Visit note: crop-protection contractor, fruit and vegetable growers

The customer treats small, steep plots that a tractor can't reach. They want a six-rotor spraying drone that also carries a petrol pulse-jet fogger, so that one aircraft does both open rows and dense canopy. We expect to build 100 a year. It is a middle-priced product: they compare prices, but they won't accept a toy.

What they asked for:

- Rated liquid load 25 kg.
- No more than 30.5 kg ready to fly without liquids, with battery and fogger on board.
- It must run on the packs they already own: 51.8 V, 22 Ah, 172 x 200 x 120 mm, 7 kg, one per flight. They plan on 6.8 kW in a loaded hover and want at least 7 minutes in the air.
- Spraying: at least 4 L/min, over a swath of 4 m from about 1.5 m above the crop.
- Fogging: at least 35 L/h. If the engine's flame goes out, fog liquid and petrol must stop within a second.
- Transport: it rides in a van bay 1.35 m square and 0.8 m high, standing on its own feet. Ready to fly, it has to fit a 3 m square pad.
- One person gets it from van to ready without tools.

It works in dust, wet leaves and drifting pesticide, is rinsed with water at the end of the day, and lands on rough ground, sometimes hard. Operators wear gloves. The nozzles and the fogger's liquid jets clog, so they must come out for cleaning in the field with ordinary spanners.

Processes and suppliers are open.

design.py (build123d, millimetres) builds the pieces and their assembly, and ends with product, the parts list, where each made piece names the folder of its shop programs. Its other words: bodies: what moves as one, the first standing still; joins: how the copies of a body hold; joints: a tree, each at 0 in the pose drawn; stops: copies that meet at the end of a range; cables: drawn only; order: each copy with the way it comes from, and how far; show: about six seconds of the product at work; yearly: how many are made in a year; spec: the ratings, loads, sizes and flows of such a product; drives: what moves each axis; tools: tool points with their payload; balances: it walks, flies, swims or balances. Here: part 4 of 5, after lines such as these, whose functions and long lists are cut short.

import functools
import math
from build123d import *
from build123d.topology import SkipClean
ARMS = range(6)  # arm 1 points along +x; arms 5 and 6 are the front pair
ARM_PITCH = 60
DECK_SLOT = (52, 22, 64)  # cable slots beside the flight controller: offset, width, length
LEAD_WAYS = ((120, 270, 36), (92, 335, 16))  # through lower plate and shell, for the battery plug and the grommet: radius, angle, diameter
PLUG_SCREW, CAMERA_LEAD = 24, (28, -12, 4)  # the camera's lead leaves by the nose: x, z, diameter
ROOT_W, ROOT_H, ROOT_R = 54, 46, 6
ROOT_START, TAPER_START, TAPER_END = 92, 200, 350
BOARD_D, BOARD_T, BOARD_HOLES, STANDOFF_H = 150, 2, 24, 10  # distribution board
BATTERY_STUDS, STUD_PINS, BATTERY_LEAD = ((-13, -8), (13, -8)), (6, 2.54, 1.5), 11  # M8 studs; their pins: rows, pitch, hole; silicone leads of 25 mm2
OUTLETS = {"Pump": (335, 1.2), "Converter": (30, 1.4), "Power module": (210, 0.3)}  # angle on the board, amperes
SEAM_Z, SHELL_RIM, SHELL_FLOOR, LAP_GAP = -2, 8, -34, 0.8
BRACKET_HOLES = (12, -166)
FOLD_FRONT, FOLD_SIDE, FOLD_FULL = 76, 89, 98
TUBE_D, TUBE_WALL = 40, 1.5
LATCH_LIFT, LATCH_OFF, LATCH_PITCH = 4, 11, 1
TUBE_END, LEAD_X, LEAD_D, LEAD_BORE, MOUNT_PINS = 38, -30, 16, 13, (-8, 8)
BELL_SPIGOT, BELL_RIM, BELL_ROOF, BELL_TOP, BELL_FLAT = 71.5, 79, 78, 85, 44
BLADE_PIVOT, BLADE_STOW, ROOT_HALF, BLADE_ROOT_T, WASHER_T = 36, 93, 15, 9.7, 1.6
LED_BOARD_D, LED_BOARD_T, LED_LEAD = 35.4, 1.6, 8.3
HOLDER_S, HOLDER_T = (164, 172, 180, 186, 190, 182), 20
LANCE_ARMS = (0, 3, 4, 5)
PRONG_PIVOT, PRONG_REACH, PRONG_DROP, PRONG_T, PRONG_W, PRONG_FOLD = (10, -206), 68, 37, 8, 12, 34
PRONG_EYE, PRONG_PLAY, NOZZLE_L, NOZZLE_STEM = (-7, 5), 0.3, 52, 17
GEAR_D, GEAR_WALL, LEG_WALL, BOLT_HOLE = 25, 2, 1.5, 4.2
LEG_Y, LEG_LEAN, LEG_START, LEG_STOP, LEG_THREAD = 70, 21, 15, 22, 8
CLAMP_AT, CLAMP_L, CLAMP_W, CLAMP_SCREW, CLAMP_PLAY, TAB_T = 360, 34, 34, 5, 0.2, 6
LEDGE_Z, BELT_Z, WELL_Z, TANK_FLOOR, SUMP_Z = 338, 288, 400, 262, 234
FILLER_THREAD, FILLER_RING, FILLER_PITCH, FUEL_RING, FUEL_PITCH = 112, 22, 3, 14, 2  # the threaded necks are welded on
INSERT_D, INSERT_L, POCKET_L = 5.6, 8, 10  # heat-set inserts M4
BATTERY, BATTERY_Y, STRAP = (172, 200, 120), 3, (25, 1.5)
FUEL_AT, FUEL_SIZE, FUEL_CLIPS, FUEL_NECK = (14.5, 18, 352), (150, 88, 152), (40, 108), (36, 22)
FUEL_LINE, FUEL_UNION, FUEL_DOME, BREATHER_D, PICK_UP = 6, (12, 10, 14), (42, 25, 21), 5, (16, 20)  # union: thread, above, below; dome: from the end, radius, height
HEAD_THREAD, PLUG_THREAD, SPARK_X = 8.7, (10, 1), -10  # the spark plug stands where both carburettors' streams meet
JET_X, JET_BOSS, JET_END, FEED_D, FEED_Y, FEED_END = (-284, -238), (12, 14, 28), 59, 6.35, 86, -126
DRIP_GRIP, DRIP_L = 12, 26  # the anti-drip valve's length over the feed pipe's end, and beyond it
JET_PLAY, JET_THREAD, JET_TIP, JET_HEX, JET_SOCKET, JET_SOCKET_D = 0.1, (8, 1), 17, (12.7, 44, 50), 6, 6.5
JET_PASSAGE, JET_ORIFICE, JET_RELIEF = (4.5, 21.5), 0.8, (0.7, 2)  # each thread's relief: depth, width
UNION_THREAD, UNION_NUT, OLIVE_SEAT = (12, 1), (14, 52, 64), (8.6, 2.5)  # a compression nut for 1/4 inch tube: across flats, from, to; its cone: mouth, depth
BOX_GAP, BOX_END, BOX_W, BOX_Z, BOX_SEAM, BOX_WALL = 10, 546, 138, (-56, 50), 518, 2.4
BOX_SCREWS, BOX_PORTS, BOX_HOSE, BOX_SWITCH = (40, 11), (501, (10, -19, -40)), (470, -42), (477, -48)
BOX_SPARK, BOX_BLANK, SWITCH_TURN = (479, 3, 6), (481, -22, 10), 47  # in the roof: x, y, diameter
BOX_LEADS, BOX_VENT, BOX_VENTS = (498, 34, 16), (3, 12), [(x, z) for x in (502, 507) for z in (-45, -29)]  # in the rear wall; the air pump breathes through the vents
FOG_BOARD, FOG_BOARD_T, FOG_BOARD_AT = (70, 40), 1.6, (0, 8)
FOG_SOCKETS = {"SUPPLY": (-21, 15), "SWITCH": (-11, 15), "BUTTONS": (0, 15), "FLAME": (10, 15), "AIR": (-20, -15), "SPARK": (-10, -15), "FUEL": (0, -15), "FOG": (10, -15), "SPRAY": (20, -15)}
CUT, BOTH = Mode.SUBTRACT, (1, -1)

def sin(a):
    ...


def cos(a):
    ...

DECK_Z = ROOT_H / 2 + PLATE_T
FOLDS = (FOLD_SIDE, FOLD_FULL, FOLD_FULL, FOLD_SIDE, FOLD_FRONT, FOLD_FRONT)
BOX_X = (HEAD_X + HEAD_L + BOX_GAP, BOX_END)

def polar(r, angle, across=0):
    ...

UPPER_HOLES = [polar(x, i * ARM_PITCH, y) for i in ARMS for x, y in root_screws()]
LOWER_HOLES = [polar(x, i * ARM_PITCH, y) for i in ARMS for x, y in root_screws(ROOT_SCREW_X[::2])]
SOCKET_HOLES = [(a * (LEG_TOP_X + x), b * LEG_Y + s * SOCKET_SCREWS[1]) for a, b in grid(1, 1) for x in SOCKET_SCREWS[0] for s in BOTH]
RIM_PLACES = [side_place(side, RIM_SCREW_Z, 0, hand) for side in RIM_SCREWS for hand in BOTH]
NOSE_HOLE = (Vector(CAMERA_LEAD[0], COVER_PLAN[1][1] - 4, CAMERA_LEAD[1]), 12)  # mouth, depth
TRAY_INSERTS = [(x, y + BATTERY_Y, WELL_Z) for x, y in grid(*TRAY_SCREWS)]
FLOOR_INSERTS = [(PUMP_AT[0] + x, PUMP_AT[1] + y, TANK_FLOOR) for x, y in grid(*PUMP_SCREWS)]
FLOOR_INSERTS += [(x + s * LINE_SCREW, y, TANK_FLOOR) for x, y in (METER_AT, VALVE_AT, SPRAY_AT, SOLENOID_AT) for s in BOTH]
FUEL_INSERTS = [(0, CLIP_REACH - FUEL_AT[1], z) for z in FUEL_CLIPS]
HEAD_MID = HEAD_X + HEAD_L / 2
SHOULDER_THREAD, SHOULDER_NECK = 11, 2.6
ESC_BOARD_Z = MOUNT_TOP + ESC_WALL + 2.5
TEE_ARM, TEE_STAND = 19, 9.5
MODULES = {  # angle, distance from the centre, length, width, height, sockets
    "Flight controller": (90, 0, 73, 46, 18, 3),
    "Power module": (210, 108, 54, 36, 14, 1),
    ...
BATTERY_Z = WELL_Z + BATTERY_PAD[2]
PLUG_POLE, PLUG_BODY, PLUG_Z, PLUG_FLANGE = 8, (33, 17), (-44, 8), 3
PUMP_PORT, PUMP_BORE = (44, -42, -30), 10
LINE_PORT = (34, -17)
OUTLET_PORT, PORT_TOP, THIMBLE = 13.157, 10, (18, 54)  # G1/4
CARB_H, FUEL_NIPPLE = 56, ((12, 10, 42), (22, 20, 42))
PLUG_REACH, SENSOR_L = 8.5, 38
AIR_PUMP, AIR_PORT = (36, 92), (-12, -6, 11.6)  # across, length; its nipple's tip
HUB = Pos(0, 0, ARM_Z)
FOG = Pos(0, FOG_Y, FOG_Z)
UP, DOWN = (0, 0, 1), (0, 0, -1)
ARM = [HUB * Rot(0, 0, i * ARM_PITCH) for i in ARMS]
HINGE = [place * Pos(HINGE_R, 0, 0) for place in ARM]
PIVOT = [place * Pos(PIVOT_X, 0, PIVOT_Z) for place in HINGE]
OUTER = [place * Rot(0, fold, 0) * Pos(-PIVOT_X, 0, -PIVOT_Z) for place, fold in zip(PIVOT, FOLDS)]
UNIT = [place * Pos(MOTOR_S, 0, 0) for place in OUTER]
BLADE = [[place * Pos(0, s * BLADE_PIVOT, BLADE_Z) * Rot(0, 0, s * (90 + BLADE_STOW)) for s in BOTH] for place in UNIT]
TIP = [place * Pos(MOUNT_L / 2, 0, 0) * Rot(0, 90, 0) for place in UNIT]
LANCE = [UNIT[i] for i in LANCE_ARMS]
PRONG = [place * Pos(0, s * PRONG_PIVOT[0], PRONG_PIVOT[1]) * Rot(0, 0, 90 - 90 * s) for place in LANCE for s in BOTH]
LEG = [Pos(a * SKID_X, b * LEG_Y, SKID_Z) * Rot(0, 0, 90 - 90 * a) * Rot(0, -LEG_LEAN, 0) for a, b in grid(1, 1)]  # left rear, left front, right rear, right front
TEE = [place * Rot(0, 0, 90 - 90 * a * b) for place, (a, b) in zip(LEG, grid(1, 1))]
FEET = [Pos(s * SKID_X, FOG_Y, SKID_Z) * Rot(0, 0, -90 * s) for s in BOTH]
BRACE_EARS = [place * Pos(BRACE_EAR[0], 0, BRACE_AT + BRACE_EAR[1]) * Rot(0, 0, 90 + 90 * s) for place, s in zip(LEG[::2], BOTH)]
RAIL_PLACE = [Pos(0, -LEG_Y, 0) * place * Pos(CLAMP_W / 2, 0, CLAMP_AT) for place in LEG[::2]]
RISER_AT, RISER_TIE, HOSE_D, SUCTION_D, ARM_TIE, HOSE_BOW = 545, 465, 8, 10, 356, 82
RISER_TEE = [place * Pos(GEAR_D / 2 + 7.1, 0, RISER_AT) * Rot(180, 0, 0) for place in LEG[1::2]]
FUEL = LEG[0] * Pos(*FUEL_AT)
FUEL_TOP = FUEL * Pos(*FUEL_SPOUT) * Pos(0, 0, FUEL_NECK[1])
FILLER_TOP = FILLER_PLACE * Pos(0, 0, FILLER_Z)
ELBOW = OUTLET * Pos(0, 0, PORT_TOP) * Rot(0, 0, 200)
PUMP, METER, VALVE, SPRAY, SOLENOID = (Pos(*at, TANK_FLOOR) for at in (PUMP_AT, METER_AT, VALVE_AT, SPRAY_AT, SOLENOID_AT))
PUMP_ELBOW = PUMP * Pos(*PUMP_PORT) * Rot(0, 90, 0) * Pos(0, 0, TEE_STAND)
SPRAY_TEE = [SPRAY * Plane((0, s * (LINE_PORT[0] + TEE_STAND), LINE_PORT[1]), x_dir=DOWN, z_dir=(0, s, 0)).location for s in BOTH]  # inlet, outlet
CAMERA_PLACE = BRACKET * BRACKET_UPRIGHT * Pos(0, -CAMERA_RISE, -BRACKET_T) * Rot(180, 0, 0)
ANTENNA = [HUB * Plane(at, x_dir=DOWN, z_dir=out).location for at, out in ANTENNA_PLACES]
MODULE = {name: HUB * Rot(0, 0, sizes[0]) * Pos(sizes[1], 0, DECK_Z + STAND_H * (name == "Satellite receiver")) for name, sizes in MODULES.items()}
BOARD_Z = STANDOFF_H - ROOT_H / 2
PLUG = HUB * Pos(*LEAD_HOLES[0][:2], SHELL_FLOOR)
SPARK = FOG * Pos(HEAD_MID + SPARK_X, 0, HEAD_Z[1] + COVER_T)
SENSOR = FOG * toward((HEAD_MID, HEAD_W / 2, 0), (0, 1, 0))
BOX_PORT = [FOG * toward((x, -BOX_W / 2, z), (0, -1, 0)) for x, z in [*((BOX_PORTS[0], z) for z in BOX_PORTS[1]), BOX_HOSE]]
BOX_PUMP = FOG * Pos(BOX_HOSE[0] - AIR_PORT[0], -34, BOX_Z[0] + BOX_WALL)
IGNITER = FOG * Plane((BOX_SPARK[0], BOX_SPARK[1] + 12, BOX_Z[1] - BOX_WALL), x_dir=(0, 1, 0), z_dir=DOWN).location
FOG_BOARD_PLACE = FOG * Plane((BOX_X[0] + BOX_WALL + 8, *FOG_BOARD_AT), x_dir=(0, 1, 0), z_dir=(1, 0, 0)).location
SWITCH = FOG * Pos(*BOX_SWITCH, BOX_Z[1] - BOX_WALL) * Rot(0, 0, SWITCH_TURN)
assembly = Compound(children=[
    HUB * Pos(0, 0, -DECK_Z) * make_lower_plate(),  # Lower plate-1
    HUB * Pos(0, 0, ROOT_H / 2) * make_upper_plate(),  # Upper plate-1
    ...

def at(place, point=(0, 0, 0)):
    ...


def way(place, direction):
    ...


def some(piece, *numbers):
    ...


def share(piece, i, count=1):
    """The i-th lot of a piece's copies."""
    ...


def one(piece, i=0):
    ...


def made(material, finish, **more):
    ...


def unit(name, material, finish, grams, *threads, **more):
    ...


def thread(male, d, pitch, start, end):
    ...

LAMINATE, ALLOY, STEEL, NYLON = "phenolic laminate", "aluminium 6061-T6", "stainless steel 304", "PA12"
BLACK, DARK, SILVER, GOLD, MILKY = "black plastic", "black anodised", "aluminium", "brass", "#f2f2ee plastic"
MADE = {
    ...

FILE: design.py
    "Resonator": made(STEEL, "stainless steel"), "Chamber cone": made(STEEL, "stainless steel"), "Chamber": made(STEEL, "stainless steel"), "Chamber flange": made(STEEL, "stainless steel"),
    "Chamber end": made(STEEL, "stainless steel"), "Mixing neck": made(STEEL, "stainless steel"),
    "Jet boss": made(STEEL, "stainless steel", threads=[thread(False, *JET_THREAD, JET_BOSS[1], JET_BOSS[2])]), "Head spider": made(STEEL, "stainless steel"), "Outlet spider": made(STEEL, "stainless steel"),
    "Jacket": made(STEEL, "stainless steel"), "Shield": made(STEEL, GOLD), "Diffuser": made(STEEL, GOLD),
    "Jet": made("brass C360", "brass", threads=[thread(True, *JET_THREAD, JET_TIP, JET_BOSS[2] - JET_RELIEF[1]), thread(True, *UNION_THREAD, JET_END, JET_HEX[2] + JET_RELIEF[1])]), "Feed pipe": made(STEEL, "stainless steel"), "Feed branch": made(STEEL, "stainless steel"),
    "Band": made(STEEL, "stainless steel"), "Fogger post": made(STEEL, "black paint"), "Fogger foot": made(STEEL, "black paint"),
    "Engine head": made(ALLOY, SILVER), "Head cover": made(ALLOY, SILVER),
    "Fogger box": made("ASA", "#e6e5df plastic"), "Box lid": made("ASA", "#e6e5df plastic"),
}
STANDARD = {
    "Upper root screw": "ISO4762 M4x12", "Lower root screw": "ISO4762 M4x12", "Board screw": "ISO4762 M3x6", "Shell screw": "ISO7380 M3x16", "Rim screw": "TAPPING 2.9x13",
    "Camera screw": "ISO7380 M3x6", "Bracket screw": "ISO7380 M3x10", "Bracket nut": "ISO10511 M3", "Plug screw": "ISO7380 M3x10", "Plug nut": "ISO10511 M3",
    "Pivot washer": "ISO7089 M6", "Pivot nut": "ISO7040 M6", "Hinge clamp screw": "ISO4762 M3x14", "Hinge pin screw": "ISO4762 M3x8", "Latch screw": "ISO7380 M6x25",
    "Mount clamp screw": "ISO4762 M3x12", "Mount pin screw": "ISO7380 M3x5", "Lid screw": "ISO4762 M3x8", "Motor screw": "ISO4762 M4x30", "Hub screw": "ISO4762 M4x12", "Tip screw": "ISO7380 M3x6",
    "Bearing outer ring": "BEARING 6901", "Bearing inner ring": "BEARING 6901",
    "Lance screw": "ISO4762 M4x16", "Lance washer": "ISO7089 M4", "Prong screw": "ISO4762 M4x25", "Prong nut": "ISO10511 M4", "Tee screw": "TAPPING 2.9x19",
    "Socket screw": "ISO4762 M4x10", "Leg bolt": "ISO4762 M4x40", "Leg nut": "ISO10511 M4", "Skid bolt": "ISO4762 M4x45", "Skid nut": "ISO10511 M4", "Rail screw": "ISO4762 M4x12",
    "Brace screw": "ISO4762 M4x20", "Brace nut": "ISO10511 M4", "Foot bolt": "ISO4762 M4x35", "Foot nut": "ISO10511 M4",
    "Hanger screw": "ISO4762 M6x20", "Pillar screw": "ISO4762 M6x16", "Pump screw": "ISO4762 M4x10", "Tray screw": "ISO7380 M4x12", "Clip screw": "ISO7380 M4x8",
    "Band screw": "ISO4762 M5x30", "Band nut": "ISO7040 M5", "Flange screw": "ISO4017 M5x12", "Head screw": "ISO4762 M4x12", "Box screw": "ISO4762 M4x20", "Box tapping screw": "TAPPING 2.9x9.5",
}
SHOULDER = thread(True, 6, 1, -SHOULDER_NECK, -SHOULDER_THREAD)
MOTOR_KIT, NOZZLE_KIT, CAMERA_KIT = "frameless outrunner motor 9216, 110 KV, 51.8 V 4000 W, 36 slots, 42 poles, three 4 mm bullet plugs", "flat fan spray nozzle 110-015 with anti-drip valve", "FPV camera with two LED lamps, 12 V 8 W"
SWITCH_KIT = "rotary switch with lever, 12 V 6 A"
UNITS = {
    "Outer tube": unit("roll-wrapped carbon tube 40 x 1.5, 3K twill, ground, cut to length", "carbon fibre", BLACK, 139),
    "Leg": unit("roll-wrapped carbon tube 25 x 1.5, 3K twill, ground, cut to length", "carbon fibre", BLACK, 100),
    "Tank insert": unit("knurled heat-set insert M4 x 8 for a 5.6 hole", "brass", "brass", 0.9, thread(False, 4, 0.7, 0, -INSERT_L)),
    "Hanger pillar": unit("round aluminium standoff 10 x 50, tapped M6", "aluminium", SILVER, 7.5, thread(False, 6, 1, 0, LEDGE_Z - BELT_Z)),
    "Hanger washer": unit("wide stainless washer 6.4 x 20 x 2", "stainless steel", "stainless steel", 4.5),
    "Standoff": unit("hexagon standoff M3 x 10", "brass", "brass", 1.4, thread(False, 3, 0.5, 0, STANDOFF_H)),
    "Shell spacer": unit("aluminium spacer 3.2 x 8 x 6", "aluminium", SILVER, 0.7),
    "Tray spacer": unit("aluminium spacer 4.2 x 8 x 3", "aluminium", SILVER, 0.3),
    "Box spacer": unit("stainless spacer 4.2 x 10 x 10", "stainless steel", "stainless steel", 5),
    "Flight controller": unit("agricultural flight controller with gyros and barometer, 5 V 3 W", "aluminium", "#3c4044 anodised", 87),
    "Power module": unit("power module with voltage sensing, 60 V to 5 V 3 A", "aluminium", DARK, 41),
    "CAN hub": unit("CAN hub, 12 V 5 A", "plastic", BLACK, 45),
    "Receiver": unit("remote control receiver, 5 V 1 W", "plastic", BLACK, 20),
    "Converter": unit("switched DC converter, 60 V to 12 V 10 A", "aluminium", DARK, 55),
    "Satellite receiver": unit("satellite receiver with compass, 5 V 1 W", "plastic", BLACK, 40),
    "Radio": unit("video and data radio with fan, 12 V 5 W", "aluminium", DARK, 75),
    "Antenna": unit("2.4 GHz elbow antenna with SMA bulkhead", "plastic", BLACK, 16, thread(True, 6.35, 0.706, 0, -7)),
    "Antenna nut": unit("SMA panel nut 1/4-36", "brass", "brass", 0.4, thread(False, 6.35, 0.706, 0, 2)),
    "Camera": unit(CAMERA_KIT, "aluminium", DARK, 85, *[thread(False, 3, 0.5, (s * BRACKET_HOLES[0], 0, 0), (s * BRACKET_HOLES[0], 0, 7)) for s in BOTH]),
    "Lamp": unit(CAMERA_KIT, "aluminium", "chrome", 2),
    "Pivot bush": unit("ptfe-lined bronze sleeve, bore 8, outside 10, 10 long", "bronze", "bronze", 2),
    "Pivot spring": unit("stainless disc spring 15 x 8.2 x 0.8, 1.2 free, pressed to 1.0", "stainless spring steel", "stainless steel", 0.8, flexible=True),
    "Pivot bolt": unit("shoulder screw 8 x 40, M6, ISO 7379, A2", "stainless steel", "stainless steel", 23, SHOULDER),
    "Blade bolt": unit("shoulder screw 8 x 20, M6, ISO 7379, A2-70", "stainless steel", "stainless steel", 15, SHOULDER),
    "Wave washer": unit("wave spring 8.4 x 15 x 0.3, 1.2 free, 160 N in its gap of 0.7", "stainless spring steel", "stainless steel", 0.3, flexible=True),
    "Blade washer": unit("ptfe washer M8, 8.4 x 16 x 1.6", "PTFE", "white plastic", 0.5),
    "Circlip": unit("shaft circlip DIN 471 12 x 1, groove 11.5 x 1.1", "stainless spring steel", "stainless steel", 0.6, flexible=True),
    "Stator": unit(MOTOR_KIT, "copper on silicon steel", "copper", 480),
    "Magnet ring": unit(MOTOR_KIT, "steel with magnets", "black paint", 190),
    "Speed controller": unit("sensorless speed controller board, 14S 120 A, potted, with XT90 and throttle leads and three bullet sockets", "FR4", "green plastic", 90),
    "Lead bush": unit("silicone lead bush with collar, 13 x 16 x 11", "silicone", "black rubber", 1),
    "Phase bush": unit("silicone lead bush with collar, 4 x 6 x 10", "silicone", "black rubber", 0.3),
    "Nozzle body": unit(NOZZLE_KIT, "acetal", BLACK, 18, thread(True, 8, 1.25, 0, NOZZLE_STEM)),
    "Nozzle nut": unit("thin plastic nut M8", "PA6", BLACK, 0.5, thread(False, 8, 1.25, 0, 4)),
    "Nozzle cap": unit(NOZZLE_KIT, "acetal", "#1fae68 plastic", 5),
    "Lance tee": unit("push-in tee with mounting lug, 8 mm tube", "PBT", BLACK, 9),
    "Riser tee": unit("push-in tee, 8 mm tube", "PBT", BLACK, 9),
    "Hose tie": unit("cable tie 3.6 x 200", "nylon", BLACK, 1, flexible=True),
    "Riser tie": unit("cable tie 3.6 x 150", "nylon", BLACK, 1, flexible=True),
    "Leg tie": unit("cable tie 3.6 x 140", "nylon", BLACK, 1, flexible=True),
    "Grommet": unit("rubber grommet for a 16 mm hole", "rubber EPDM", "black rubber", 0.8),
    "Pump elbow": unit("push-in elbow with 10 mm stem, 8 mm tube", "PBT", BLACK, 8),
    "Valve tee": unit("push-in run tee with 8 mm stem, 8 mm tube", "PBT", BLACK, 9),
    "Skid plug": unit("ribbed rubber tube plug 25 mm, for walls of 2 to 3 mm", "rubber EPDM", "black rubber", 3),
    "Filler neck": unit("spin-weld tank neck 112 x 3", "HDPE", MILKY, 70, thread(True, FILLER_THREAD, FILLER_PITCH, 0, -FILLER_RING)),
    **{name: unit("spin-weld tank neck 36 x 2", "HDPE", MILKY, 9, thread(True, FUEL_NECK[0], FUEL_PITCH, 0, -FUEL_RING)) for name in ("Fuel neck", "Outlet neck")},
    "Fuel union": unit("push-in bulkhead union M12, 6 mm tube, FKM seals and sealing washer", "brass", "nickel", 17, thread(True, FUEL_UNION[0], 1, 0, -FUEL_UNION[2])),
    "Fuel union nut": unit("panel nut M12 x 1", "brass", "nickel", 2, thread(False, FUEL_UNION[0], 1, 0, 4)),
    "Fuel tee": unit("barbed fuel hose tee", "acetal", BLACK, 1),
    "Fuel breather": unit("two-way tank breather for a 5 mm hole, relieves at 0.1 bar", "rubber FKM", "black rubber", 0.3),
    "Fuel pick-up": unit("felt fuel pick-up filter 16 x 20 with weight", "felt", "white fabric", 8),
    "Strainer": unit("screw-on tank outlet 36 x 2 to G1/4, with seal and 100-mesh strainer", "PP", BLACK, 16, thread(False, OUTLET_PORT, 1.337, 0, PORT_TOP), thread(False, FUEL_NECK[0], FUEL_PITCH, 0, 3 - FUEL_RING)),
    "Outlet elbow": unit("push-in elbow G1/4, 10 mm tube", "PBT", BLACK, 26, thread(True, OUTLET_PORT, 1.337, 0, -8)),
    "Pump": unit("brushless diaphragm pump with driver, 51.8 V 60 W, 5 L/min, bypass at 3.5 bar, 10 mm push-in ports", "PA6", BLACK, 390),
    "Flow meter": unit("turbine flow meter 0.2 to 6 L/min, 5 to 24 V, 10 mm push-in ports", "PA6", BLACK, 70),
    **{name: unit("solenoid valve, normally closed, 12 V 4 W, 8 mm push-in ports", "PA6", BLACK, 90) for name in ("Fog valve", "Spray valve")},
    "Battery": unit("lithium polymer battery pack 14S, 51.8 V 22 Ah, with protection board and thermistor", "plastic", "#dfe0ea plastic", 7000),
    "Battery strap": unit("hook-and-loop battery strap 25 x 700", "fabric", "black fabric", 25, flexible=True),
    "Battery plug": unit("anti-spark plug pair QS12 with panel flange, 250 A, 500 A peak", "PA6", BLACK, 85),
    "Fuel clip": unit("P-clip 25 mm, band 20 x 1, stainless steel", "stainless steel", "stainless steel", 22, flexible=True),
    "Exhaust elbow": unit("weld elbow 90 degrees, 41.3 x 1.2, stainless steel 304", STEEL, "#8a6a4c steel", 90),
    "Flange gasket": unit("graphite exhaust gasket 1 thick, pressed to 0.8, 24 mm port, four holes", "graphite", "dark grey", 2),
    "Band liner": unit("woven glass exhaust tape 20 x 2, to 550 C", "glass fabric", "white fabric", 7),
    "Union nut": unit("compression nut M12 x 1 with olive, 1/4 inch tube", "brass", "brass", 9, thread(False, *UNION_THREAD, UNION_NUT[1], JET_END)),
    "Anti-drip valve": unit("in-line anti-drip valve, opens at 0.2 bar, FKM seal, 1/4 inch compression end to 8 mm push-in", "brass", "brass", 35),
    "Head seal": unit("O-ring 95 x 2, FKM", "rubber FKM", "black rubber", 1.8),
    "Plug cap": unit("spark plug cap, silicone", "silicone", "black rubber", 4),
    "Box grommet": unit("rubber grommet for a 16 mm hole in a 2.4 mm wall", "rubber NBR", "black rubber", 0.8),
    "Blind grommet": unit("blind grommet for a 10 mm hole", "silicone", "white rubber", 0.5),
    "Carburettor": unit("diaphragm carburettor with primer and flange gasket, 16 mm", "aluminium", "zinc", 150, thread(True, 22, 1, CARB_H, CARB_H + 7)),
    "Air valve": unit("diaphragm air valve for pulse-jet foggers, with a starting-air jet", "PA6-GF30", "#f97b3a plastic", 28, thread(False, 22, 1, 0, 9)),
    "Spark plug": unit("spark plug CM6, M10 x 1", "steel and ceramic", "white ceramic", 18, thread(True, *PLUG_THREAD, 0, -PLUG_REACH)),
    "Pressure switch": unit("pressure switch M10 x 1, closes at 0.1 bar, 12 V 0.5 A, to 150 C", "brass", "brass", 35, thread(True, *PLUG_THREAD, 0, -PLUG_REACH)),
    "Box button": unit("panel push button 12 mm, 12 V 2 A", "stainless steel", "stainless steel", 7, thread(True, 12, 0.75, 0, -14)),
    "Button nut": unit("panel nut M12 x 0.75", "brass", "nickel", 1.2, thread(False, 12, 0.75, 0, 2.5)),
    "Air fitting": unit("push-in bulkhead fitting M14, 10 mm tube to 6 mm tube", "brass", "brass", 28, thread(True, 14, 1, 0, -10)),
    "Fitting nut": unit("panel nut M14 x 1", "brass", "brass", 2, thread(False, 14, 1, 0, 3)),
    "Fogger switch": unit(SWITCH_KIT, "plastic", BLACK, 5, thread(True, 6, 0.75, 0, 7)),
    "Switch lever": unit(SWITCH_KIT, "aluminium", "red anodised", 1.7),
    "Switch nut": unit("panel nut M6 x 0.75", "brass", "nickel", 0.5, thread(False, 6, 0.75, 0, 2)),
    "Air pump": unit("diaphragm air pump 555, 12 V 8 W, 15 L/min", "plastic", "white plastic", 230),
    "Igniter": unit("spark igniter module, 12 V 6 W", "plastic", BLACK, 50),
    "Fuel solenoid": unit("fuel solenoid valve, normally closed, 12 V 2 W, potted coil, barbs with spring clips", "brass", "brass", 50),
}
PIECES = {**{name: {"folder": name.lower().replace(" ", "_"), **entry} for name, entry in MADE.items()}, **{name: {"bought": size, "finish": "stainless steel"} for name, size in STANDARD.items()}, **UNITS}

# ---- Bodies, joins and joints, arm by arm
# Screws in metal threads are set with medium threadlocker; latch screws and tip screws have a nylon patch in its place.
# Stators and magnet rings are pressed on with retaining compound.
BODIES, JOINS, JOINTS, STOPS, DRIVES = {"frame": ["Lower plate-1"]}, [], [], [], []
BLADES = [share("Blade CW" if i % 2 else "Blade CCW", i // 2, 2) for i in ARMS]
TIP_COVERS = some("Green tip cover", 0, 1, 2, 3) + some("Red tip cover", 0, 1)
KNUCKLES = some("Outer hinge", 0, 1, 2, 3) + some("Front hinge", 0, 1)
SPREAD = {f"fold {i + 1}": -FOLDS[i] for i in ARMS}
for i in ARMS:
    n, arm, rotor = i + 1, f"arm {i + 1}", f"rotor {i + 1}"
    BODIES[arm] = [one(piece, i) for piece in ("Outer tube", "Motor mount", "Controller housing", "Lead bush", "Speed controller", "Controller lid", "Motor base", "Stator", "Tip board")] + [KNUCKLES[i], TIP_COVERS[i], one("Hinge pin screw", 2 * i + 1)]
    BODIES[arm] += share("Pivot bush", i, 2) + share("Hinge clamp screw", 2 * i + 1, 2) + share("Mount clamp screw", i, 3) + share("Mount pin screw", i, 4) + share("Lid screw", i, 2) + share("Phase bush", i, 3) + share("Motor screw", i, 4) + share("Bearing outer ring", i, 2) + share("Tip screw", i, 2)
    BODIES[rotor] = [one(piece, i) for piece in ("Motor bell", "Magnet ring", "Motor shaft", "Rotor spacer", "Circlip", "Propeller hub", "Hub plate")]
    BODIES[rotor] += share("Bearing inner ring", i, 2) + share("Hub screw", i, 4) + share("Blade washer", i, 2) + share("Wave washer", i, 2) + share("Blade bolt", i, 2)
    BODIES[f"latch {n}"] = [one(piece, i) for piece in ("Latch cup", "Latch lever", "Latch screw")]
    BODIES[f"holder {n}"] = [one("Blade holder", i)]
    JOINS += [[one(a, i), one(b, i), how] for a, b, how in (
        ("Root seal", "Inner arm", "press"), ("Inner hinge", "Inner arm", "clamp"), ("Lead bush", "Controller housing", "press"), ("Motor mount", "Outer tube", "clamp"),
        ("Speed controller", "Controller housing", "glue"), ("Stator", "Motor base", "press"), ("Magnet ring", "Motor bell", "press"), ("Motor shaft", "Motor bell", "press"), ("Circlip", "Motor shaft", "snap"))]
    JOINS += [[KNUCKLES[i], one("Outer tube", i), "clamp"], *([insert, one("Inner arm", i), "glue"] for insert in share("Root insert", i, 2))]
    JOINS += [[bush, KNUCKLES[i], "press"] for bush in share("Pivot bush", i, 2)] + [[race, one("Motor base", i), "press"] for race in share("Bearing outer ring", i, 2)]
    JOINS += [[race, one("Motor shaft", i), "press"] for race in share("Bearing inner ring", i, 2)]  # a push fit between spacer and circlip
    JOINS.append([one("Tip board", i), TIP_COVERS[i], "glue"])
    JOINS += [[bush, one("Controller lid", i), "press"] for bush in share("Phase bush", i, 3)]
    first = {}
    if i in LANCE_ARMS:
        k = LANCE_ARMS.index(i)
        BODIES[arm] += [one(piece, k) for piece in ("Lance socket", "Lance tube", "Lance head", "Lance tee", "Tee screw")] + share("Lance screw", k, 2) + share("Lance washer", k, 2) + share("Prong screw", k, 2) + share("Prong nut", k, 2) + [one("Hose tie", 2 * k + 1)]
        JOINS += [[one("Lance tube", k), one(piece, k), "glue"] for piece in ("Lance socket", "Lance head")]
        JOINS += [[one("Hose tie", 2 * k), one("Inner arm", i), "tie"], [one("Hose tie", 2 * k + 1), one("Outer tube", i), "tie"]]
        first = {f"prong {n}{side}": PRONG_FOLD for side in "ab"} if FOLDS[i] == FOLD_SIDE else {}  # the fork closes to pass between the legs
    lowest = 0 if FOLDS[i] == FOLD_FRONT else FOLD_FULL - FOLDS[i]
    # The disc springs only keep a hanging arm still; a raised arm is held by the hand and then by its latch
    JOINTS.append({"name": f"fold {n}", "type": "hinge", "on": "frame", "moves": arm, "at": at(PIVOT[i]), "axis": way(PIVOT[i], (0, 1, 0)), "range": [-FOLDS[i], lowest], "holds_by": [one("Pivot spring", 2 * i), KNUCKLES[i]], **({"after": first} if first else {})})
    STOPS += [{"joint": f"fold {n}", "at": end, "between": [KNUCKLES[i], one("Inner hinge", i)]} for end in (-FOLDS[i], lowest)]
    opened = {**first, f"fold {n}": -FOLDS[i]}
    JOINTS.append({"name": f"latch {n}", "type": "screw", "on": "frame", "moves": f"latch {n}", "at": at(HINGE[i]), "axis": [0, 0, 1], "pitch": LATCH_PITCH, "range": [-360 * LATCH_LIFT / LATCH_PITCH, 360 * LATCH_OFF / LATCH_PITCH], "comes_out": True, "after": opened})
    STOPS.append({"joint": f"latch {n}", "at": -360 * LATCH_LIFT / LATCH_PITCH, "between": [one("Latch cup", i), KNUCKLES[i]]})
    # The holder is slid off the blades and then pulled sideways off the tube
    JOINTS.append({"name": f"holder {n}", "type": "slide", "on": arm, "moves": f"holder {n}", "at": at(OUTER[i], (HOLDER_S[i], 0, 0)), "axis": way(OUTER[i], (-1, 0, 0)), "range": [0, 300], "loose": True, "holds_by": [one("Blade holder", i), one("Outer tube", i)]})
    JOINTS.append({"name": rotor, "type": "hinge", "on": arm, "moves": rotor, "at": at(UNIT[i], (0, 0, BELL_TOP)), "axis": way(UNIT[i], DOWN if i % 2 else UP), "after": {**opened, f"blade {n}a": BLADE_STOW, f"blade {n}b": BLADE_STOW}})
    DRIVES.append({"joint": rotor, "by": [one("Stator", i), one("Magnet ring", i)], "rated": 4, "peak": 8.5, "speed": 26400, "brake": False})
    for j, (side, s) in enumerate(zip("ab", BOTH)):
        name = f"blade {n}{side}"
        BODIES[name] = [BLADES[i][j]]
        JOINTS.append({"name": name, "type": "hinge", "on": rotor, "moves": name, "at": at(BLADE[i][j]), "axis": way(UNIT[i], (0, 0, -s)), "range": [0, 2 * BLADE_STOW], "holds_by": [one("Wave washer", 2 * i + j), BLADES[i][j]], "after": opened})
        if i in LANCE_ARMS:
            name, c = f"prong {n}{side}", 2 * k + j
            BODIES[name] = [one(piece, c) for piece in ("Lance prong", "Nozzle body", "Nozzle cap", "Nozzle nut")]
            JOINTS.append({"name": name, "type": "hinge", "on": arm, "moves": name, "at": at(PRONG[c]), "axis": way(PRONG[c], (-1, 0, 0)), "range": [0, PRONG_FOLD], "holds_by": [one("Lance head", k), one("Lance prong", c)], **({} if first else {"after": opened})})
BODIES["filler cap"], BODIES["fuel cap"] = ["Tank cap-1", "Tank gasket-1"], ["Fuel cap-1", "Fuel gasket-1", "Fuel union-1", "Fuel union nut-1"]
for name, place, pitch, turns in (("filler cap", FILLER_TOP, FILLER_PITCH, 7), ("fuel cap", FUEL_TOP, FUEL_PITCH, 6)):
    JOINS.append([*BODIES[name][1::-1], "press"])
    JOINTS.append({"name": name, "type": "screw", "on": "frame", "moves": name, "at": at(place), "axis": way(place, UP), "pitch": pitch, "range": [0, 360 * turns], "comes_out": True})

JOINS += [[one(name), "Receiver stand-1" if name == "Satellite receiver" else "Upper plate-1", "glue"] for name in (*MODULES, "Receiver stand")]  # double-sided foam tape
INSERTS = share("Tank insert", 0, len(TRAY_INSERTS + FLOOR_INSERTS + FUEL_INSERTS))
JOINS += [[insert, "Tank-1", "press"] for insert in INSERTS[:-2]] + [[insert, "Fuel tank-1", "press"] for insert in INSERTS[-2:]]  # knurled and melted in
JOINS += [[plug, skid_, "press"] for k, skid_ in enumerate(("Left skid-1", "Right skid-1")) for plug in [*share("Skid plug", k, 2), one("Skid sleeve", k)]]
JOINS += [["Filler neck-1", "Tank-1", "weld"], ["Outlet neck-1", "Tank-1", "weld"], ["Fuel neck-1", "Fuel tank-1", "weld"]]  # spin welds
JOINS += [[rim, "Lower shell-1", "glue"] for rim in share("Rim block", 0, len(RIM_PLACES))]
JOINS += [["Grommet-1", "Lower shell-1", "snap"], ["Box grommet-1", "Fogger box-1", "snap"], ["Blind grommet-1", "Fogger box-1", "snap"], ["Fuel breather-1", "Fuel tank-1", "press"], ["Plug cap-1", "Spark plug-1", "press"]]
JOINS += [["Fuel pick-up-1", "Fuel tank-1", "rests"]]  # on the end of its hose
JOINS += [["Pump elbow-1", "Pump-1", "press"], *([tee, "Spray valve-1", "press"] for tee in share("Valve tee", 0, 2))]  # the port's collet grips the stem
JOINS += [["Brace-1", clamp, "glue"] for clamp in share("Brace clamp", 0, 2)] + [[strip, "Battery-1", "glue"] for strip in share("Battery pad", 0, 2)]
JOINS += [[one("Riser tie", k), other, "tie"] for k in (0, 1) for other in (one("Leg", 2 * k + 1), one("Riser tee", k))] + [[one("Leg tie", k), one("Leg", 2 * k + 1), "tie"] for k in (0, 1)]
JOINS += [["Battery strap-1", other, "tie"] for other in ("Battery-1", "Battery tray-1")] + [[clip, "Leg-1", "clamp"] for clip in share("Fuel clip", 0, 2)]
JOINS += [[one(a), one(b), "weld"] for a, b in (  # TIG
    ("Resonator", "Chamber cone"), ("Chamber cone", "Chamber"), ("Chamber", "Chamber end"), ("Chamber end", "Mixing neck"), ("Mixing neck", "Chamber flange"), ("Head spider", "Mixing neck"),
    ("Jacket", "Head spider"), ("Outlet spider", "Jacket"), ("Shield", "Head spider"), ("Diffuser", "Shield"), ("Exhaust elbow", "Diffuser"), ("Feed branch", "Feed pipe"))]
JOINS += [[one("Jet boss", k), "Resonator-1", "weld"] for k in (0, 1)] + [[one("Fogger post", k), one(piece, k), "weld"] for k in (0, 1) for piece in ("Band", "Fogger foot")]
JOINS += [["Feed pipe-1", "Union nut-1", "crimp"], ["Feed branch-1", "Union nut-2", "crimp"], ["Feed pipe-1", "Anti-drip valve-1", "crimp"]]  # the olive is crimped on the tube and the nut turns on it
JOINS += [join for k in (0, 1) for join in ([one("Band liner", k), "Shield-1", "tie"], [one("Band", k), one("Band liner", k), "clamp"])]
JOINS += [[one(name), "Fogger box-1", "glue"] for name in ("Air pump", "Igniter")]


# ---- Order of assembly
WORLD, X, Y, NX, NY = Location(), (1, 0, 0), (0, 1, 0), (-1, 0, 0), (0, -1, 0)


def put(names, place=WORLD, direction=None, travel=30, **more):
    step = {"put": [names] if isinstance(names, str) else list(names), **more}
    return {**step, "from": way(place, direction), "travel": travel} if direction else step


def group(name, *steps):
    return {"group": name, "steps": list(steps)}


def every(piece, count):
    return share(piece, 0, count)


def inner_arm_steps(i):
    p = ARM[i]
    return group(f"inner arm {i + 1}", put(one("Inner arm", i)), put(share("Root insert", i, 2), p, NX, 90), put(one("Root seal", i), p, X, 270), put(one("Inner hinge", i), p, X, 50),
                 put([one("Hinge pin screw", 2 * i), *share("Hinge clamp screw", 2 * i, 2)], p, UP, 20))


def lance_steps(k):
    p = LANCE[k]
    prongs = [step for c in (2 * k, 2 * k + 1) for step in (
        group(f"prong {c + 1}", put(one("Lance prong", c)), put([one("Nozzle body", c), one("Nozzle cap", c)], p, DOWN), put(one("Nozzle nut", c), p, UP)),
        put(f"@prong {c + 1}", PRONG[c], (0, PRONG_REACH, -PRONG_DROP), 40))]
    return group(f"fork {k + 1}", put(one("Lance head", k)), put(one("Lance tube", k), p, UP), *prongs, put(share("Prong screw", k, 2), p, NX), put(share("Prong nut", k, 2), p, X),
                 put(one("Lance tee", k), p, NX), put(one("Tee screw", k), p, NX))


def outer_arm_steps(i):
    p, n = UNIT[i], i + 1
    bearing = [[one("Bearing outer ring", c), one("Bearing inner ring", c)] for c in (2 * i, 2 * i + 1)]
    steps = [
        put(one("Motor mount", i)), put(one("Outer tube", i), p, NX, 100), put(share("Mount pin screw", 2 * i, 2), p, Y), put(share("Mount pin screw", 2 * i + 1, 2), p, NY), put(share("Mount clamp screw", i, 3), p, Y),
        put(one("Controller housing", i), p, UP), put(one("Lead bush", i), p, UP),
        put(one("Speed controller", i), p, UP),  # its leads go down the tube first, and then get their plugs
        group(f"lid {n}", put(one("Controller lid", i)), put(share("Phase bush", i, 3), p, DOWN, 15)), put(f"@lid {n}", p, UP), put(share("Lid screw", i, 2), p, UP),
        group(f"motor {n}", put(one("Motor base", i)), put(bearing[0], p, DOWN), put(bearing[1], p, UP), put(one("Stator", i), p, UP), put(one("Rotor spacer", i), p, UP),
              group(f"bell {n}", put(one("Motor bell", i)), put(one("Magnet ring", i), p, DOWN), put(one("Motor shaft", i), p, UP, 50)),
              put(f"@bell {n}", p, UP, 45), put(one("Circlip", i), p, DOWN, 15)),
        put(f"@motor {n}", p, UP), put(share("Motor screw", i, 4), p, DOWN, 60), put(one("Propeller hub", i), p, UP), put(share("Hub screw", i, 4), p, UP),
        put(share("Blade washer", i, 2), p, UP), put(BLADES[i], p, UP), put(share("Wave washer", i, 2), p, UP), put(one("Hub plate", i), p, UP), put(share("Blade bolt", i, 2), p, UP, 35),
        group(f"tip {n}", put(TIP_COVERS[i]), put(one("Tip board", i), p, NX)), put(f"@tip {n}", p, X), put(one("Tip screw", 2 * i), p, Y), put(one("Tip screw", 2 * i + 1), p, NY),
        put(one("Blade holder", i), p, NX, 220),
        group(f"knuckle {n}", put(KNUCKLES[i]), put(one("Pivot bush", 2 * i), p, Y), put(one("Pivot bush", 2 * i + 1), p, NY), put(one("Pivot spring", 2 * i), p, Y), put(one("Pivot spring", 2 * i + 1), p, NY)),
        put(f"@knuckle {n}", p, NX, 60), put([one("Hinge pin screw", 2 * i + 1), *share("Hinge clamp screw", 2 * i + 1, 2)], p, UP, 20)]
    if i in LANCE_ARMS:
        k = LANCE_ARMS.index(i)
        steps += [put(one("Lance socket", k), p, DOWN), put(share("Lance washer", k, 2), p, DOWN, 60), put(share("Lance screw", k, 2), p, DOWN, 60), lance_steps(k), put(f"@fork {k + 1}", p, DOWN, 50)]
    out = Vector(sin(LEG_LEAN), 0, -cos(LEG_LEAN)) if FOLDS[i] == FOLD_SIDE else Vector(X)  # the side forks come up inside the legs
    path = [list(move.rotate(Axis.Z, i * ARM_PITCH)) for move in (Vector(X) * 20, out * 650)]  # the springs enter over the fork's ramps
    return [group(f"outer arm {n}", *steps), put(f"@outer arm {n}", path=path), put(one("Pivot bolt", i), p, Y, 60), put(one("Pivot washer", i), p, NY), put(one("Pivot nut", i), p, NY),
            group(f"latch {n}", put(one("Latch cup", i)), put(one("Latch lever", i), WORLD, UP), put(one("Latch screw", i), WORLD, UP)), put(f"@latch {n}", WORLD, UP)]


def bolt_steps(bolt, nut, c, place):
    return [put(one(bolt, c), place, Y, 50), put(one(nut, c), place, NY)]


def leg_steps(c):
    """Each leg gets its collars and its socket on the bench; the rear pair, 0 and 2, also carries the brace."""
    p, k = LEG[c], c // 2
    steps = [put(one("Leg", c)), put(one("Leg socket", c), p, UP, 50), *bolt_steps("Leg bolt", "Leg nut", c, p)]
    steps += [FUEL_STEPS, put("@fuel tank", p, DOWN, 560)] * (c == 0) + [put(one("Tank clamp", c), p, DOWN, 400)]
    if c % 2 == 0:
        steps += [put(one("Brace clamp", k), p, DOWN, 300), *bolt_steps("Skid bolt", "Skid nut", 4 + k, p), *bolt_steps("Brace screw", "Brace nut", k, BRACE_EARS[k])]
    return group(f"leg {c + 1}", *steps)


def skid_steps(k, name):
    rear, front = 2 * k, 2 * k + 1
    steps = [put(name), put(one("Skid tee", rear), WORLD, Y, 220), put(one("Skid tee", front), WORLD, NY, 220)]
    steps += [step for c in (rear, front) for step in bolt_steps("Skid bolt", "Skid nut", c, TEE[c] * Rot(0, 0, 90))]
    steps += [put(one("Skid sleeve", k), WORLD, Y, 170), put(one("Skid plug", 2 * k), WORLD, Y), put(one("Skid plug", 2 * k + 1), WORLD, NY)]
    return [group(f"skid {k + 1}", *steps), put(f"@skid {k + 1}", LEG[rear], DOWN, 60), *[step for c in (rear, front) for step in bolt_steps("Leg bolt", "Leg nut", 4 + c, TEE[c])]]


SHELL_STEPS = group(
    "shell", put("Lower shell-1"), put(every("Rim block", len(RIM_PLACES)), WORLD, UP), put("Grommet-1", WORLD, DOWN, 12), put("Battery plug-1", WORLD, DOWN), put(every("Plug screw", 2), WORLD, DOWN, 60), put(every("Plug nut", 2), WORLD, UP, 50),
    group("camera", put(["Camera-1", *every("Lamp", 2)]), put("Camera bracket-1", CAMERA_PLACE, DOWN), put(every("Camera screw", 2), CAMERA_PLACE, DOWN, 12)),
    put("@camera", WORLD, DOWN, 50), put(every("Bracket screw", 2), WORLD, DOWN), put(every("Bracket nut", 2), WORLD, UP, 50),
    *[step for k in (0, 1) for step in (put(one("Antenna", k), ANTENNA[k], UP), put(one("Antenna nut", k), ANTENNA[k], DOWN))])
TANK_STEPS = group(
    "tank", put("Tank-1"), put(INSERTS[:4], WORLD, UP, 50), put(INSERTS[4:-2], WORLD, DOWN), put(every("Tray spacer", 4), WORLD, UP, 50), put("Battery tray-1", WORLD, UP, 50), put(every("Tray screw", 4), WORLD, UP, 50),
    put("Outlet neck-1", WORLD, DOWN), put("Strainer-1", WORLD, DOWN, 60), put("Outlet elbow-1", WORLD, DOWN),
    group("spray valve", put("Spray valve-1"), put("Valve tee-1", WORLD, Y), put("Valve tee-2", WORLD, NY)), group("pump", put("Pump-1"), put("Pump elbow-1", WORLD, X)),
    put("@spray valve", WORLD, DOWN, 80), put("@pump", WORLD, DOWN, 80), put(["Flow meter-1", "Fog valve-1", "Fuel solenoid-1"], WORLD, DOWN, 80), put(every("Pump screw", len(FLOOR_INSERTS)), WORLD, DOWN, 80),
    *[put(every(piece, 4), WORLD, DOWN, 70) for piece in ("Hanger pillar", "Hanger washer", "Pillar screw")],
    put("Filler neck-1", FILLER_TOP, UP), group("filler cap", put("Tank cap-1"), put("Tank gasket-1", FILLER_TOP, DOWN)), put("@filler cap", FILLER_TOP, UP))
FUEL_STEPS = group(
    "fuel tank", put("Fuel tank-1"), put(INSERTS[-2:], FUEL, NX), put(every("Fuel clip", 2), FUEL, NX), put(every("Clip screw", 2), FUEL, NX),
    put("Fuel breather-1", FUEL, UP), put("Fuel pick-up-1", FUEL, UP, 180), put("Fuel neck-1", FUEL, UP),
    group("fuel cap", put("Fuel cap-1"), put("Fuel union-1", FUEL, UP), put("Fuel union nut-1", FUEL, DOWN), put("Fuel gasket-1", FUEL, DOWN)), put("@fuel cap", FUEL, UP))
BOX_STEPS = [
    put(every("Box spacer", 4), WORLD, X), put("Fogger box-1", WORLD, X), put(every("Box screw", 4), WORLD, X, 80), put("Box grommet-1", WORLD, Y, 12), put(every("Box button", 3) + ["Air fitting-1"], WORLD, NY),
    put(every("Button nut", 3) + ["Fitting nut-1"], WORLD, Y, 20), put("Fogger switch-1", path=[[0, 0, -12], [70, 0, 0]]), put("Switch nut-1", WORLD, UP), put("Switch lever-1", WORLD, UP), put("Blind grommet-1", WORLD, UP, 12),
    put("Fogger board-1", WORLD, X, 70), put(some("Box tapping screw", 2, 3, 4, 5), WORLD, X, 70), put(["Air pump-1", "Igniter-1"], WORLD, X, 70),
    put("Box lid-1", WORLD, X), put(some("Box tapping screw", 0, 1), WORLD, DOWN)]
FOGGER_STEPS = group(
    "fogger", put("Resonator-1"), put(every("Jet boss", 2), WORLD, NY), put("Chamber cone-1", WORLD, X), put("Chamber-1", WORLD, X), put("Chamber end-1", WORLD, X), put("Mixing neck-1", WORLD, X), put("Head spider-1", WORLD, X), put("Chamber flange-1", WORLD, X),
    put("Jacket-1", WORLD, NX, 760), put("Shield-1", WORLD, NX, 760), put("Outlet spider-1", WORLD, NX, 50), put("Flange gasket-1", WORLD, X), put("Engine head-1", WORLD, X),
    *[put(share("Flange screw", k, 2), path=[[-13, 0, 0], [0, 60 * s, 0]]) for k, s in enumerate(BOTH)], put(every("Band liner", 2), in_place="wound"),
    *[step for k in (0, 1) for step in (group(f"cradle {k + 1}", put(one("Band", k)), put(one("Fogger post", k), WORLD, DOWN), put(one("Fogger foot", k), WORLD, DOWN)), put(f"@cradle {k + 1}", WORLD, NX, 760))],
    put("Diffuser-1", WORLD, NX, 50), put("Exhaust elbow-1", WORLD, NX), put(every("Jet", 2), WORLD, NY, 50),
    group("feed", put("Feed pipe-1"), put("Feed branch-1", WORLD, Y), put(every("Union nut", 2), WORLD, Y, 20), put("Anti-drip valve-1", WORLD, X)), put("@feed", WORLD, NY),
    put("Head seal-1", WORLD, UP), put("Head cover-1", WORLD, UP), put(every("Head screw", 4), WORLD, UP), put("Spark plug-1", WORLD, UP), put("Plug cap-1", WORLD, UP), put(every("Carburettor", 2), WORLD, UP),
    put(some("Head screw", 4, 5, 6, 7), WORLD, UP, 70), put(every("Air valve", 2), WORLD, UP), put("Pressure switch-1", WORLD, Y), *BOX_STEPS,
    put(every("Band screw", 2), WORLD, UP, 50), put(every("Band nut", 2), WORLD, DOWN))
ORDER = [
    put("Lower plate-1"), *[step for i in ARMS for step in (inner_arm_steps(i), put(f"@inner arm {i + 1}", WORLD, UP, 60))], put(every("Lower root screw", len(LOWER_HOLES)), WORLD, DOWN),
    put(every("Shell spacer", 4), WORLD, DOWN), SHELL_STEPS, put("@shell", WORLD, DOWN, 60), put(every("Standoff", 4), WORLD, UP, 60), put(every("Shell screw", 4), WORLD, DOWN),
    put("Distribution board-1", WORLD, UP, 60), put(every("Board screw", 4), WORLD, UP, 60),
    group("trestle", put("Brace-1"), leg_steps(0), put("@leg 1", WORLD, X, 40), leg_steps(2), put("@leg 3", WORLD, NX, 40)), put("@trestle", WORLD, DOWN, 60),
    *[step for c in (1, 3) for step in (leg_steps(c), put(f"@leg {c + 1}", WORLD, DOWN, 60))], put(every("Socket screw", len(SOCKET_HOLES)), WORLD, UP, 60),
    *[step for k in (0, 1) for step in (put(one("Tank rail", k), RAIL_PLACE[k], X), put(share("Rail screw", k, 4), RAIL_PLACE[k], X), put(one("Riser tee", k), LEG[2 * k + 1], X), put([one("Riser tie", k), one("Leg tie", k)], in_place="tied"))],
    TANK_STEPS, put("@tank", path=[[0, 0, -3], [0, -420, 0]]), put(every("Hanger screw", 4), WORLD, UP, 25),
    group("battery", put("Battery-1"), put(every("Battery pad", 2), WORLD, DOWN)), put("@battery", path=[[0, 0, 38], [0, 320, 0]]), put("Battery strap-1", in_place="wound"),
    *outer_arm_steps(0), *outer_arm_steps(3), *skid_steps(0, "Left skid-1"), *skid_steps(1, "Right skid-1"),
    FOGGER_STEPS, put("@fogger", WORLD, NY, 300), *[step for k in (0, 1) for step in bolt_steps("Foot bolt", "Foot nut", k, FEET[k])], put("Fuel tee-1", WORLD, UP),
    *[step for i in (1, 2, 4, 5) for step in outer_arm_steps(i)], put(every("Hose tie", 2 * len(LANCE_ARMS)), in_place="tied"),
    put("Upper plate-1", WORLD, UP), put(every("Upper root screw", len(UPPER_HOLES)), WORLD, UP),  # once the six arm leads are plugged in
    put("Receiver stand-1", WORLD, UP), put([one(name) for name in MODULES], WORLD, UP), put("Canopy-1", WORLD, UP, 70), *[put(one("Rim screw", c), WORLD, tuple(out)) for c, (_, out) in enumerate(RIM_PLACES)]]

FORKS = [f"prong {i + 1}{side}" for i in ARMS if FOLDS[i] == FOLD_SIDE for side in "ab"]
SHOW = [
    {"move": {**{f"holder {i + 1}": 300 for i in ARMS}, **{name: PRONG_FOLD for name in FORKS}}, "seconds": 0.6},
    {"move": SPREAD, "seconds": 1.6},
    {"move": {**{f"latch {i + 1}": -360 * LATCH_LIFT / LATCH_PITCH for i in ARMS}, **{name: 0 for name in FORKS}}, "seconds": 0.7},
    {"move": {f"blade {i + 1}{side}": BLADE_STOW for i in ARMS for side in "ab"}, "seconds": 0.9},
    {"light": True, "move": {f"rotor {i + 1}": 1440 for i in ARMS}, "seconds": 2.6, "steady": True},
]


# ---- Electrics
# 51.8 V: the 14S pack, 132 A in a loaded hover, 240 A at the drives' rating, 462 A for three seconds with all six motors at their 4000 W.
#   Anti-spark plug, 250 A and 500 A peak (the main disconnect) -> leads of 25 mm2 -> pressed-in 250 A studs of the distribution board, whose planes the peak warms by 7 K.
#   Six XT90 outlets -> arm leads in braided sleeves -> 120 A speed controllers -> three bullet plugs each -> stators. No encoders or brakes.
#   Three fused XT30 outlets, 5 A each -> pump with its own driver, 12 V converter, power module.
# 12 V, 10 A: converter -> radio, and CAN hub -> camera with lamps, flow meter, fogger board. Each speed controller feeds its tip light, 12 V 50 mA.
#   Fogger board, behind its 3 A fuse and lever switch -> air pump, igniter, fuel solenoid, fog valve, spray valve; its three buttons start, stop and prime.
#   The pressure switch ticks with the engine's pulses. The fog valve opens only while it does; 0.2 s after a flame-out, fog valve and fuel solenoid shut.
# 5 V, 3 A: power module -> flight controller -> receiver, satellite receiver.
# Signals: flight controller -> six throttle leads, beside the arm leads; flight controller -> CAN hub -> pump speed, fogger channel, engine running and flow meter.
# There is no stop button: the remote control's kill switch stops the motors, and the plug cuts all drives.
#   The flight controller also stops the motors if the radio link fails on the ground.
LEAD, RED, HOSE, CABLES = "black rubber", "red rubber", "clear", []


def via(place, point, direction=None, body="frame"):
    return body, Vector(at(place, point)), direction and Vector(way(place, direction))


def headings(stations):
    """Where a station has no direction, it lies between those of the chords on either side."""
    chords = [(b[1] - a[1]).normalized() for a, b in zip(stations, stations[1:])]
    return [given or (before + after).normalized() for (_, _, given), before, after in zip(stations, chords[:1] + chords, chords + chords[-1:])]


def cable(d, finish, *stations):
    CABLES.append({"d": d, "finish": finish, "through": [[body, [round(v, 2) for v in point], [round(v, 3) for v in heading]] for (body, point, _), heading in zip(stations, headings(stations))]})


def pair(d, *stations):
    """A red and a black lead side by side."""
    across, sides = Vector(1, 2, 0.3), []
    for heading in headings(stations):
        across = (across - heading * across.dot(heading)).normalized()
        sides.append(across * d / 2)
    for s, finish in zip(BOTH, (RED, LEAD)):
        cable(d, finish, *[(body, point + side * s, heading) for (body, point, _), side, heading in zip(stations, sides, headings(stations))])


def socket(name, end, across=0, arriving=False):
    """A module's socket; end 1 is the outer one."""
    length, _, high = MODULES[name][2:5]
    return via(MODULE[name], (end * (length / 2 - 1), across, high / 2), (-end if arriving else end, 0, 0))


def spoke(angle):
    return HUB * Rot(0, 0, angle)

def along_the_arm(i, y):
    """Through the root, over the open hinge, down the tube and up to the controller."""
    arm, p = f"arm {i + 1}", UNIT[i]
    return [via(ARM[i], (ROOT_START + 40, y, OUTLET_LEAD), X), via(ARM[i], (TAPER_END, y, 0), X), via(HINGE[i], (-15, y, 0), X), via(OUTER[i], (2, y, 0), X, arm),
            via(p, (-150, y, 0), X, arm), via(p, (LEAD_X - 33, y, -13), X, arm), via(p, (LEAD_X - 1, y - 1.3, TUBE_D / 2 - 2), UP, arm), via(p, (LEAD_X - 1, y - 1.3, ESC_BOARD_Z), UP, arm)]


OUTLET_LEAD, DECK_LEAD = BOARD_Z + BOARD_T + 5, DECK_Z + 9
SIDE_WAY = spoke(LEAD_WAYS[1][1]) * Pos(LEAD_WAYS[1][0], 0, 0)
for s, finish in zip((-1, 1), (RED, LEAD)):
    cable(BATTERY_LEAD, finish, via(WORLD, (36 + PLUG_POLE * s, BATTERY_Y - BATTERY[1] / 2, BATTERY_Z + 62), (0, -1, 0.7)), via(PLUG, (s * PLUG_POLE, 0, PLUG_Z[0]), UP))
    cable(BATTERY_LEAD, finish, via(PLUG, (s * PLUG_POLE, 0, PLUG_Z[1]), UP), via(HUB, (s * 5.6, -82, 11), Y), via(HUB, (*BATTERY_STUDS[s > 0], OUTLET_LEAD + 8), Y))
for i in ARMS:
    arm, p, side = f"arm {i + 1}", UNIT[i], 1 if i in (0, 1, 5) else -1
    cable(9, LEAD, via(ARM[i], (BOARD_D / 2, 0, OUTLET_LEAD), X), *along_the_arm(i, 0))
    pair(1.3, via(p, (LEAD_X + 4.8, 0.5, ESC_BOARD_Z), DOWN, arm), via(p, (LEAD_X + 4.8, 0.5, 14), DOWN, arm), via(p, (LEAD_X + 20, 0, 0), X, arm), via(TIP[i], (LED_LEAD, 0, 2), UP, arm))
    end, lane = (1 if i < 3 else -1), (16 if i in (0, 3) else 6)
    drop = (side * (DECK_SLOT[0] + (5 if i in (0, 3) else -5)), end * 22)
    cable(2.5, LEAD, socket("Flight controller", end, -side * (lane / 4 + 8.5)), via(HUB, (side * (22 + lane / 2), end * (48 + lane / 4), DECK_LEAD + 3), (side, 0, 0)), via(HUB, (drop[0], end * 35, DECK_LEAD + 1), (0, -end, 0)),
          via(HUB, (*drop, DECK_Z - 3), DOWN), via(ARM[i], (ROOT_START - 8, 5.8, 4), X), *along_the_arm(i, 5.8))

# On the deck
for name in ("Converter", "Power module"):
    p = spoke(OUTLETS[name][0])
    pair(2.5, via(p, (BOARD_D / 2, 0, OUTLET_LEAD - 2), X), via(p, (140, 0, OUTLET_LEAD - 2), X), via(p, (160, 0, 13), UP), socket(name, 1, arriving=True))
pair(1.6, socket("Radio", -1, -5.5), socket("Flight controller", -1, -2, True))
pair(1.6, socket("Converter", -1, 5.5), via(HUB, (36, 0, DECK_LEAD + 12), NY), via(HUB, (28, -52, DECK_LEAD + 12), (-1, -2, 0)), socket("Radio", -1, 5.5, True))
pair(1.6, socket("Satellite receiver", -1), socket("Flight controller", 1, -2, True))
pair(1.6, socket("Receiver", -1), via(HUB, (-50, 48, DECK_LEAD + 8)), via(HUB, (-22, 60, DECK_LEAD + 8), X), socket("Flight controller", 1, 2, True))
pair(1.6, socket("Power module", -1), via(HUB, (-44, -42, DECK_LEAD + 10), (1, -0.6, 0)), via(HUB, (-20, -56, DECK_LEAD + 8), X), socket("Flight controller", -1, 2, True))
pair(1.6, socket("CAN hub", -1, -11), via(HUB, (44, -56, DECK_LEAD + 8)), via(HUB, (16, -66, DECK_LEAD + 6), NX), socket("Flight controller", -1, 0, True))
pair(1.6, socket("Converter", -1, -5.5), via(HUB, (64, 0, DECK_LEAD + 6), NY), socket("CAN hub", -1, 11, True))
for s in BOTH:
    cable(2, LEAD, socket("Radio", 1, s * 5.5), via(HUB, (s * 20, -151, DECK_LEAD), (s, 0, 0)), via(HUB, (s * 106, -112, DECK_LEAD), (s, 1, 0)), via(HUB, (s * 150, 0, DECK_LEAD), Y),
          via(HUB, (s * 141, 66, DECK_LEAD - 3), (-s, 4, -1)), via(ANTENNA[s < 0], (-14, 0, -17), X), via(ANTENNA[s < 0], (0, 0, -7), UP))
pair(1.6, socket("CAN hub", -1), via(HUB, (DECK_SLOT[0] + 2, -26, DECK_Z - 3), (-1, 0, -1.5)), via(HUB, (32, -50, 10), (-1, -2, 0)), via(HUB, (18, -96, 8), NY),
      via(HUB, NOSE_HOLE[0] + Vector(0, NOSE_HOLE[1], 0), NY), via(HUB, NOSE_HOLE[0], NY), via(CAMERA_PLACE, (CAMERA_LEAD[0], 0, 0), UP))


def down_the_side(across, lane):
    """From the side grommet, past the battery and inside the rail, to under the tank."""
    return [via(SIDE_WAY, (*across, -ROOT_H / 2), DOWN), via(SIDE_WAY, (*across, SHELL_FLOOR - 2), DOWN), via(WORLD, (126, lane, 548)), via(WORLD, (180, lane, 440)), via(WORLD, (215, lane, 330), DOWN)]


def over_the_edge(across):
    p = spoke(MODULES["CAN hub"][0])
    return [socket("CAN hub", 1, across), via(p, (156, across, 15), DOWN), via(p, (138, across, -3), NX), via(p, (113, 8 + across / 3, -3), NX)]


cable(4, LEAD, via(spoke(OUTLETS["Pump"][0]), (BOARD_D / 2, 0, OUTLET_LEAD - 2), X), *down_the_side((-3, 0), -36), via(WORLD, (180, -58, 250)), via(PUMP, (24, 30, -26), NX))
cable(2, LEAD, *over_the_edge(-11), *down_the_side((-2, 4), -32.5), via(WORLD, (180, -54, 250)), via(PUMP, (24, 36, -26), NX))
cable(4, LEAD, *over_the_edge(11), *down_the_side((2, 3), -28), via(WORLD, (170, -44, 240)), via(WORLD, (0, -68, 226), NX), via(METER, (11.5, 0, -26), NX))


def to_the_box(k):
    """Five leads lie round the bundle's middle."""
    u, v = polar(3.5, 72 * k)
    x, z = BOX_LEADS[0] + u, BOX_LEADS[1] + v
    return [via(WORLD, (290, u - 104, 190 + v)), via(FOG, (400, 100 + u, 50 + v)), via(FOG, (BOX_LEADS[0] - 28, 102 + u, z), X), via(FOG, (x, BOX_W / 2 + 3, z), NY), via(FOG, (x, BOX_W / 2 - 8, z), NY)]


def board_plug(u, v, arriving=False):
    return via(FOG_BOARD_PLACE, (u, v, FOG_BOARD_T + 6), DOWN if arriving else UP)


def to_the_board(name):
    u, v = FOG_SOCKETS[name]
    return [via(FOG_BOARD_PLACE, (u + 22, v + 3, 46), NX), board_plug(u, v, True)]


cable(4, LEAD, *over_the_edge(0), *down_the_side((2, -2.5), -44), via(WORLD, (222, -74, 262)), *to_the_box(0), *to_the_board("SUPPLY"))
cable(3, LEAD, via(SOLENOID, (9, 0, -32), X), via(WORLD, (190, -40, 222)), *to_the_box(1), *to_the_board("FUEL"))
cable(3, LEAD, via(VALVE, (11.5, 0, -44), X), via(WORLD, (0, -74, 220), X), via(WORLD, (200, -78, 218)), *to_the_box(2), *to_the_board("FOG"))
cable(3, LEAD, via(SPRAY, (11.5, 0, -44), X), *to_the_box(3), *to_the_board("SPRAY"))
cable(3, LEAD, via(SENSOR, (0, 0, SENSOR_L), UP), via(FOG, (HEAD_MID + 22, 122, 12), (1, 0, 0.5)), *to_the_box(4)[2:], *to_the_board("FLAME"))

# In the fogger's box, which no petrol enters
pair(1.4, board_plug(*FOG_SOCKETS["AIR"]), via(FOG, (504, -4, -10), Y), via(BOX_PUMP, (0, AIR_PUMP[1] - 8, AIR_PUMP[0]), (-1, 2, -1)))
pair(1.4, board_plug(*FOG_SOCKETS["SPARK"]), via(FOG, (498, -22, 18), (-1, -1, 3)), via(IGNITER, (-20, 0, 9), X))
pair(1.4, board_plug(*FOG_SOCKETS["SWITCH"]), via(FOG, (492, -30, 18), (-1, -4, 0)), via(SWITCH, (0, 0, -14), UP))
for k, port in enumerate(BOX_PORT[:3]):
    pair(1, board_plug(FOG_SOCKETS["BUTTONS"][0] + 2 * (k - 1), 15), via(FOG, (500 + 2 * k, -18, 16 - 6 * k)), via(FOG, (512, -38, BOX_PORTS[1][k] + 6)), via(port, (0, 0, -14), UP))
cable(1.4, LEAD, via(IGNITER, (20, 0, 9), X), via(FOG, (480, 48, 22), DOWN), via(FOG, (BOX_X[0] + BOX_WALL + 4, *BOX_SCREWS), NX))  # the spark's return, by a screw into the head
cable(5, LEAD, via(FOG, (*BOX_SPARK[:2], BOX_Z[1] - BOX_WALL), UP), via(FOG, (*BOX_SPARK[:2], BOX_Z[1] + 4), UP), via(SPARK, (36, 0, 60), NX), via(SPARK, (0, 0, 38), DOWN))

# ---- Hoses. Sump -> strainer -> flow meter -> pump -> spray valve -> risers -> four lances; ahead of the spray valve, fog valve -> anti-drip valve -> feed pipe.
# Eight nozzles pass 4.7 L/min at 3 bar. To fog, the spray valve is shut, and the two jets pass 40 to 57 L/h at 1.5 to 3 bar.
cable(SUCTION_D, HOSE, via(ELBOW, (27, 0, 16), X), via(WORLD, (-78, 0, 210)), via(METER, (0, LINE_PORT[0], LINE_PORT[1]), NY))
cable(SUCTION_D, HOSE, via(METER, (0, -LINE_PORT[0], LINE_PORT[1]), NY), via(PUMP, (-PUMP_PORT[0] - 24, *PUMP_PORT[1:]), X), via(PUMP, (-PUMP_PORT[0], *PUMP_PORT[1:]), X))
cable(HOSE_D, HOSE, via(PUMP_ELBOW, (0, TEE_ARM, 0), Y), via(SPRAY_TEE[0], (4, TEE_ARM + 30, -32), UP), via(SPRAY_TEE[0], (0, TEE_ARM, 0), NY))
RISER_STARTS = [via(SPRAY_TEE[1], (0, TEE_ARM, 0), Y)], [via(SPRAY_TEE[1], (0, 0, TEE_ARM), UP), via(WORLD, (50, -222, 230), NX), via(WORLD, (-90, -200, 226))]
for s, tee, leg, start in zip(BOTH, RISER_TEE, LEG[1::2], RISER_STARTS):
    cable(HOSE_D, HOSE, *start, via(WORLD, (s * 196, -136, 262)), via(leg, (14, -s * 27, CLAMP_AT)), via(leg, ((GEAR_D + HOSE_D) / 2 + 0.6, 0, RISER_TIE), UP), via(tee, (0, 0, TEE_ARM), DOWN))
cable(HOSE_D, HOSE, via(SPRAY_TEE[0], (0, 0, TEE_ARM), UP), via(WORLD, (80, 10, 222)), via(WORLD, (0, 44, 212), NX), via(WORLD, (-90, 40, 236)), via(VALVE, (0, *LINE_PORT), NY))
cable(HOSE_D, HOSE, via(VALVE, (0, -LINE_PORT[0], LINE_PORT[1]), NY), via(WORLD, (-104, -150, 205)), via(FOG, (-56, -66, 44)), via(FOG, (FEED_END + DRIP_L, -FEED_Y, 0), NX))
UNDER = -(TUBE_D + HOSE_D) / 2 - 0.6
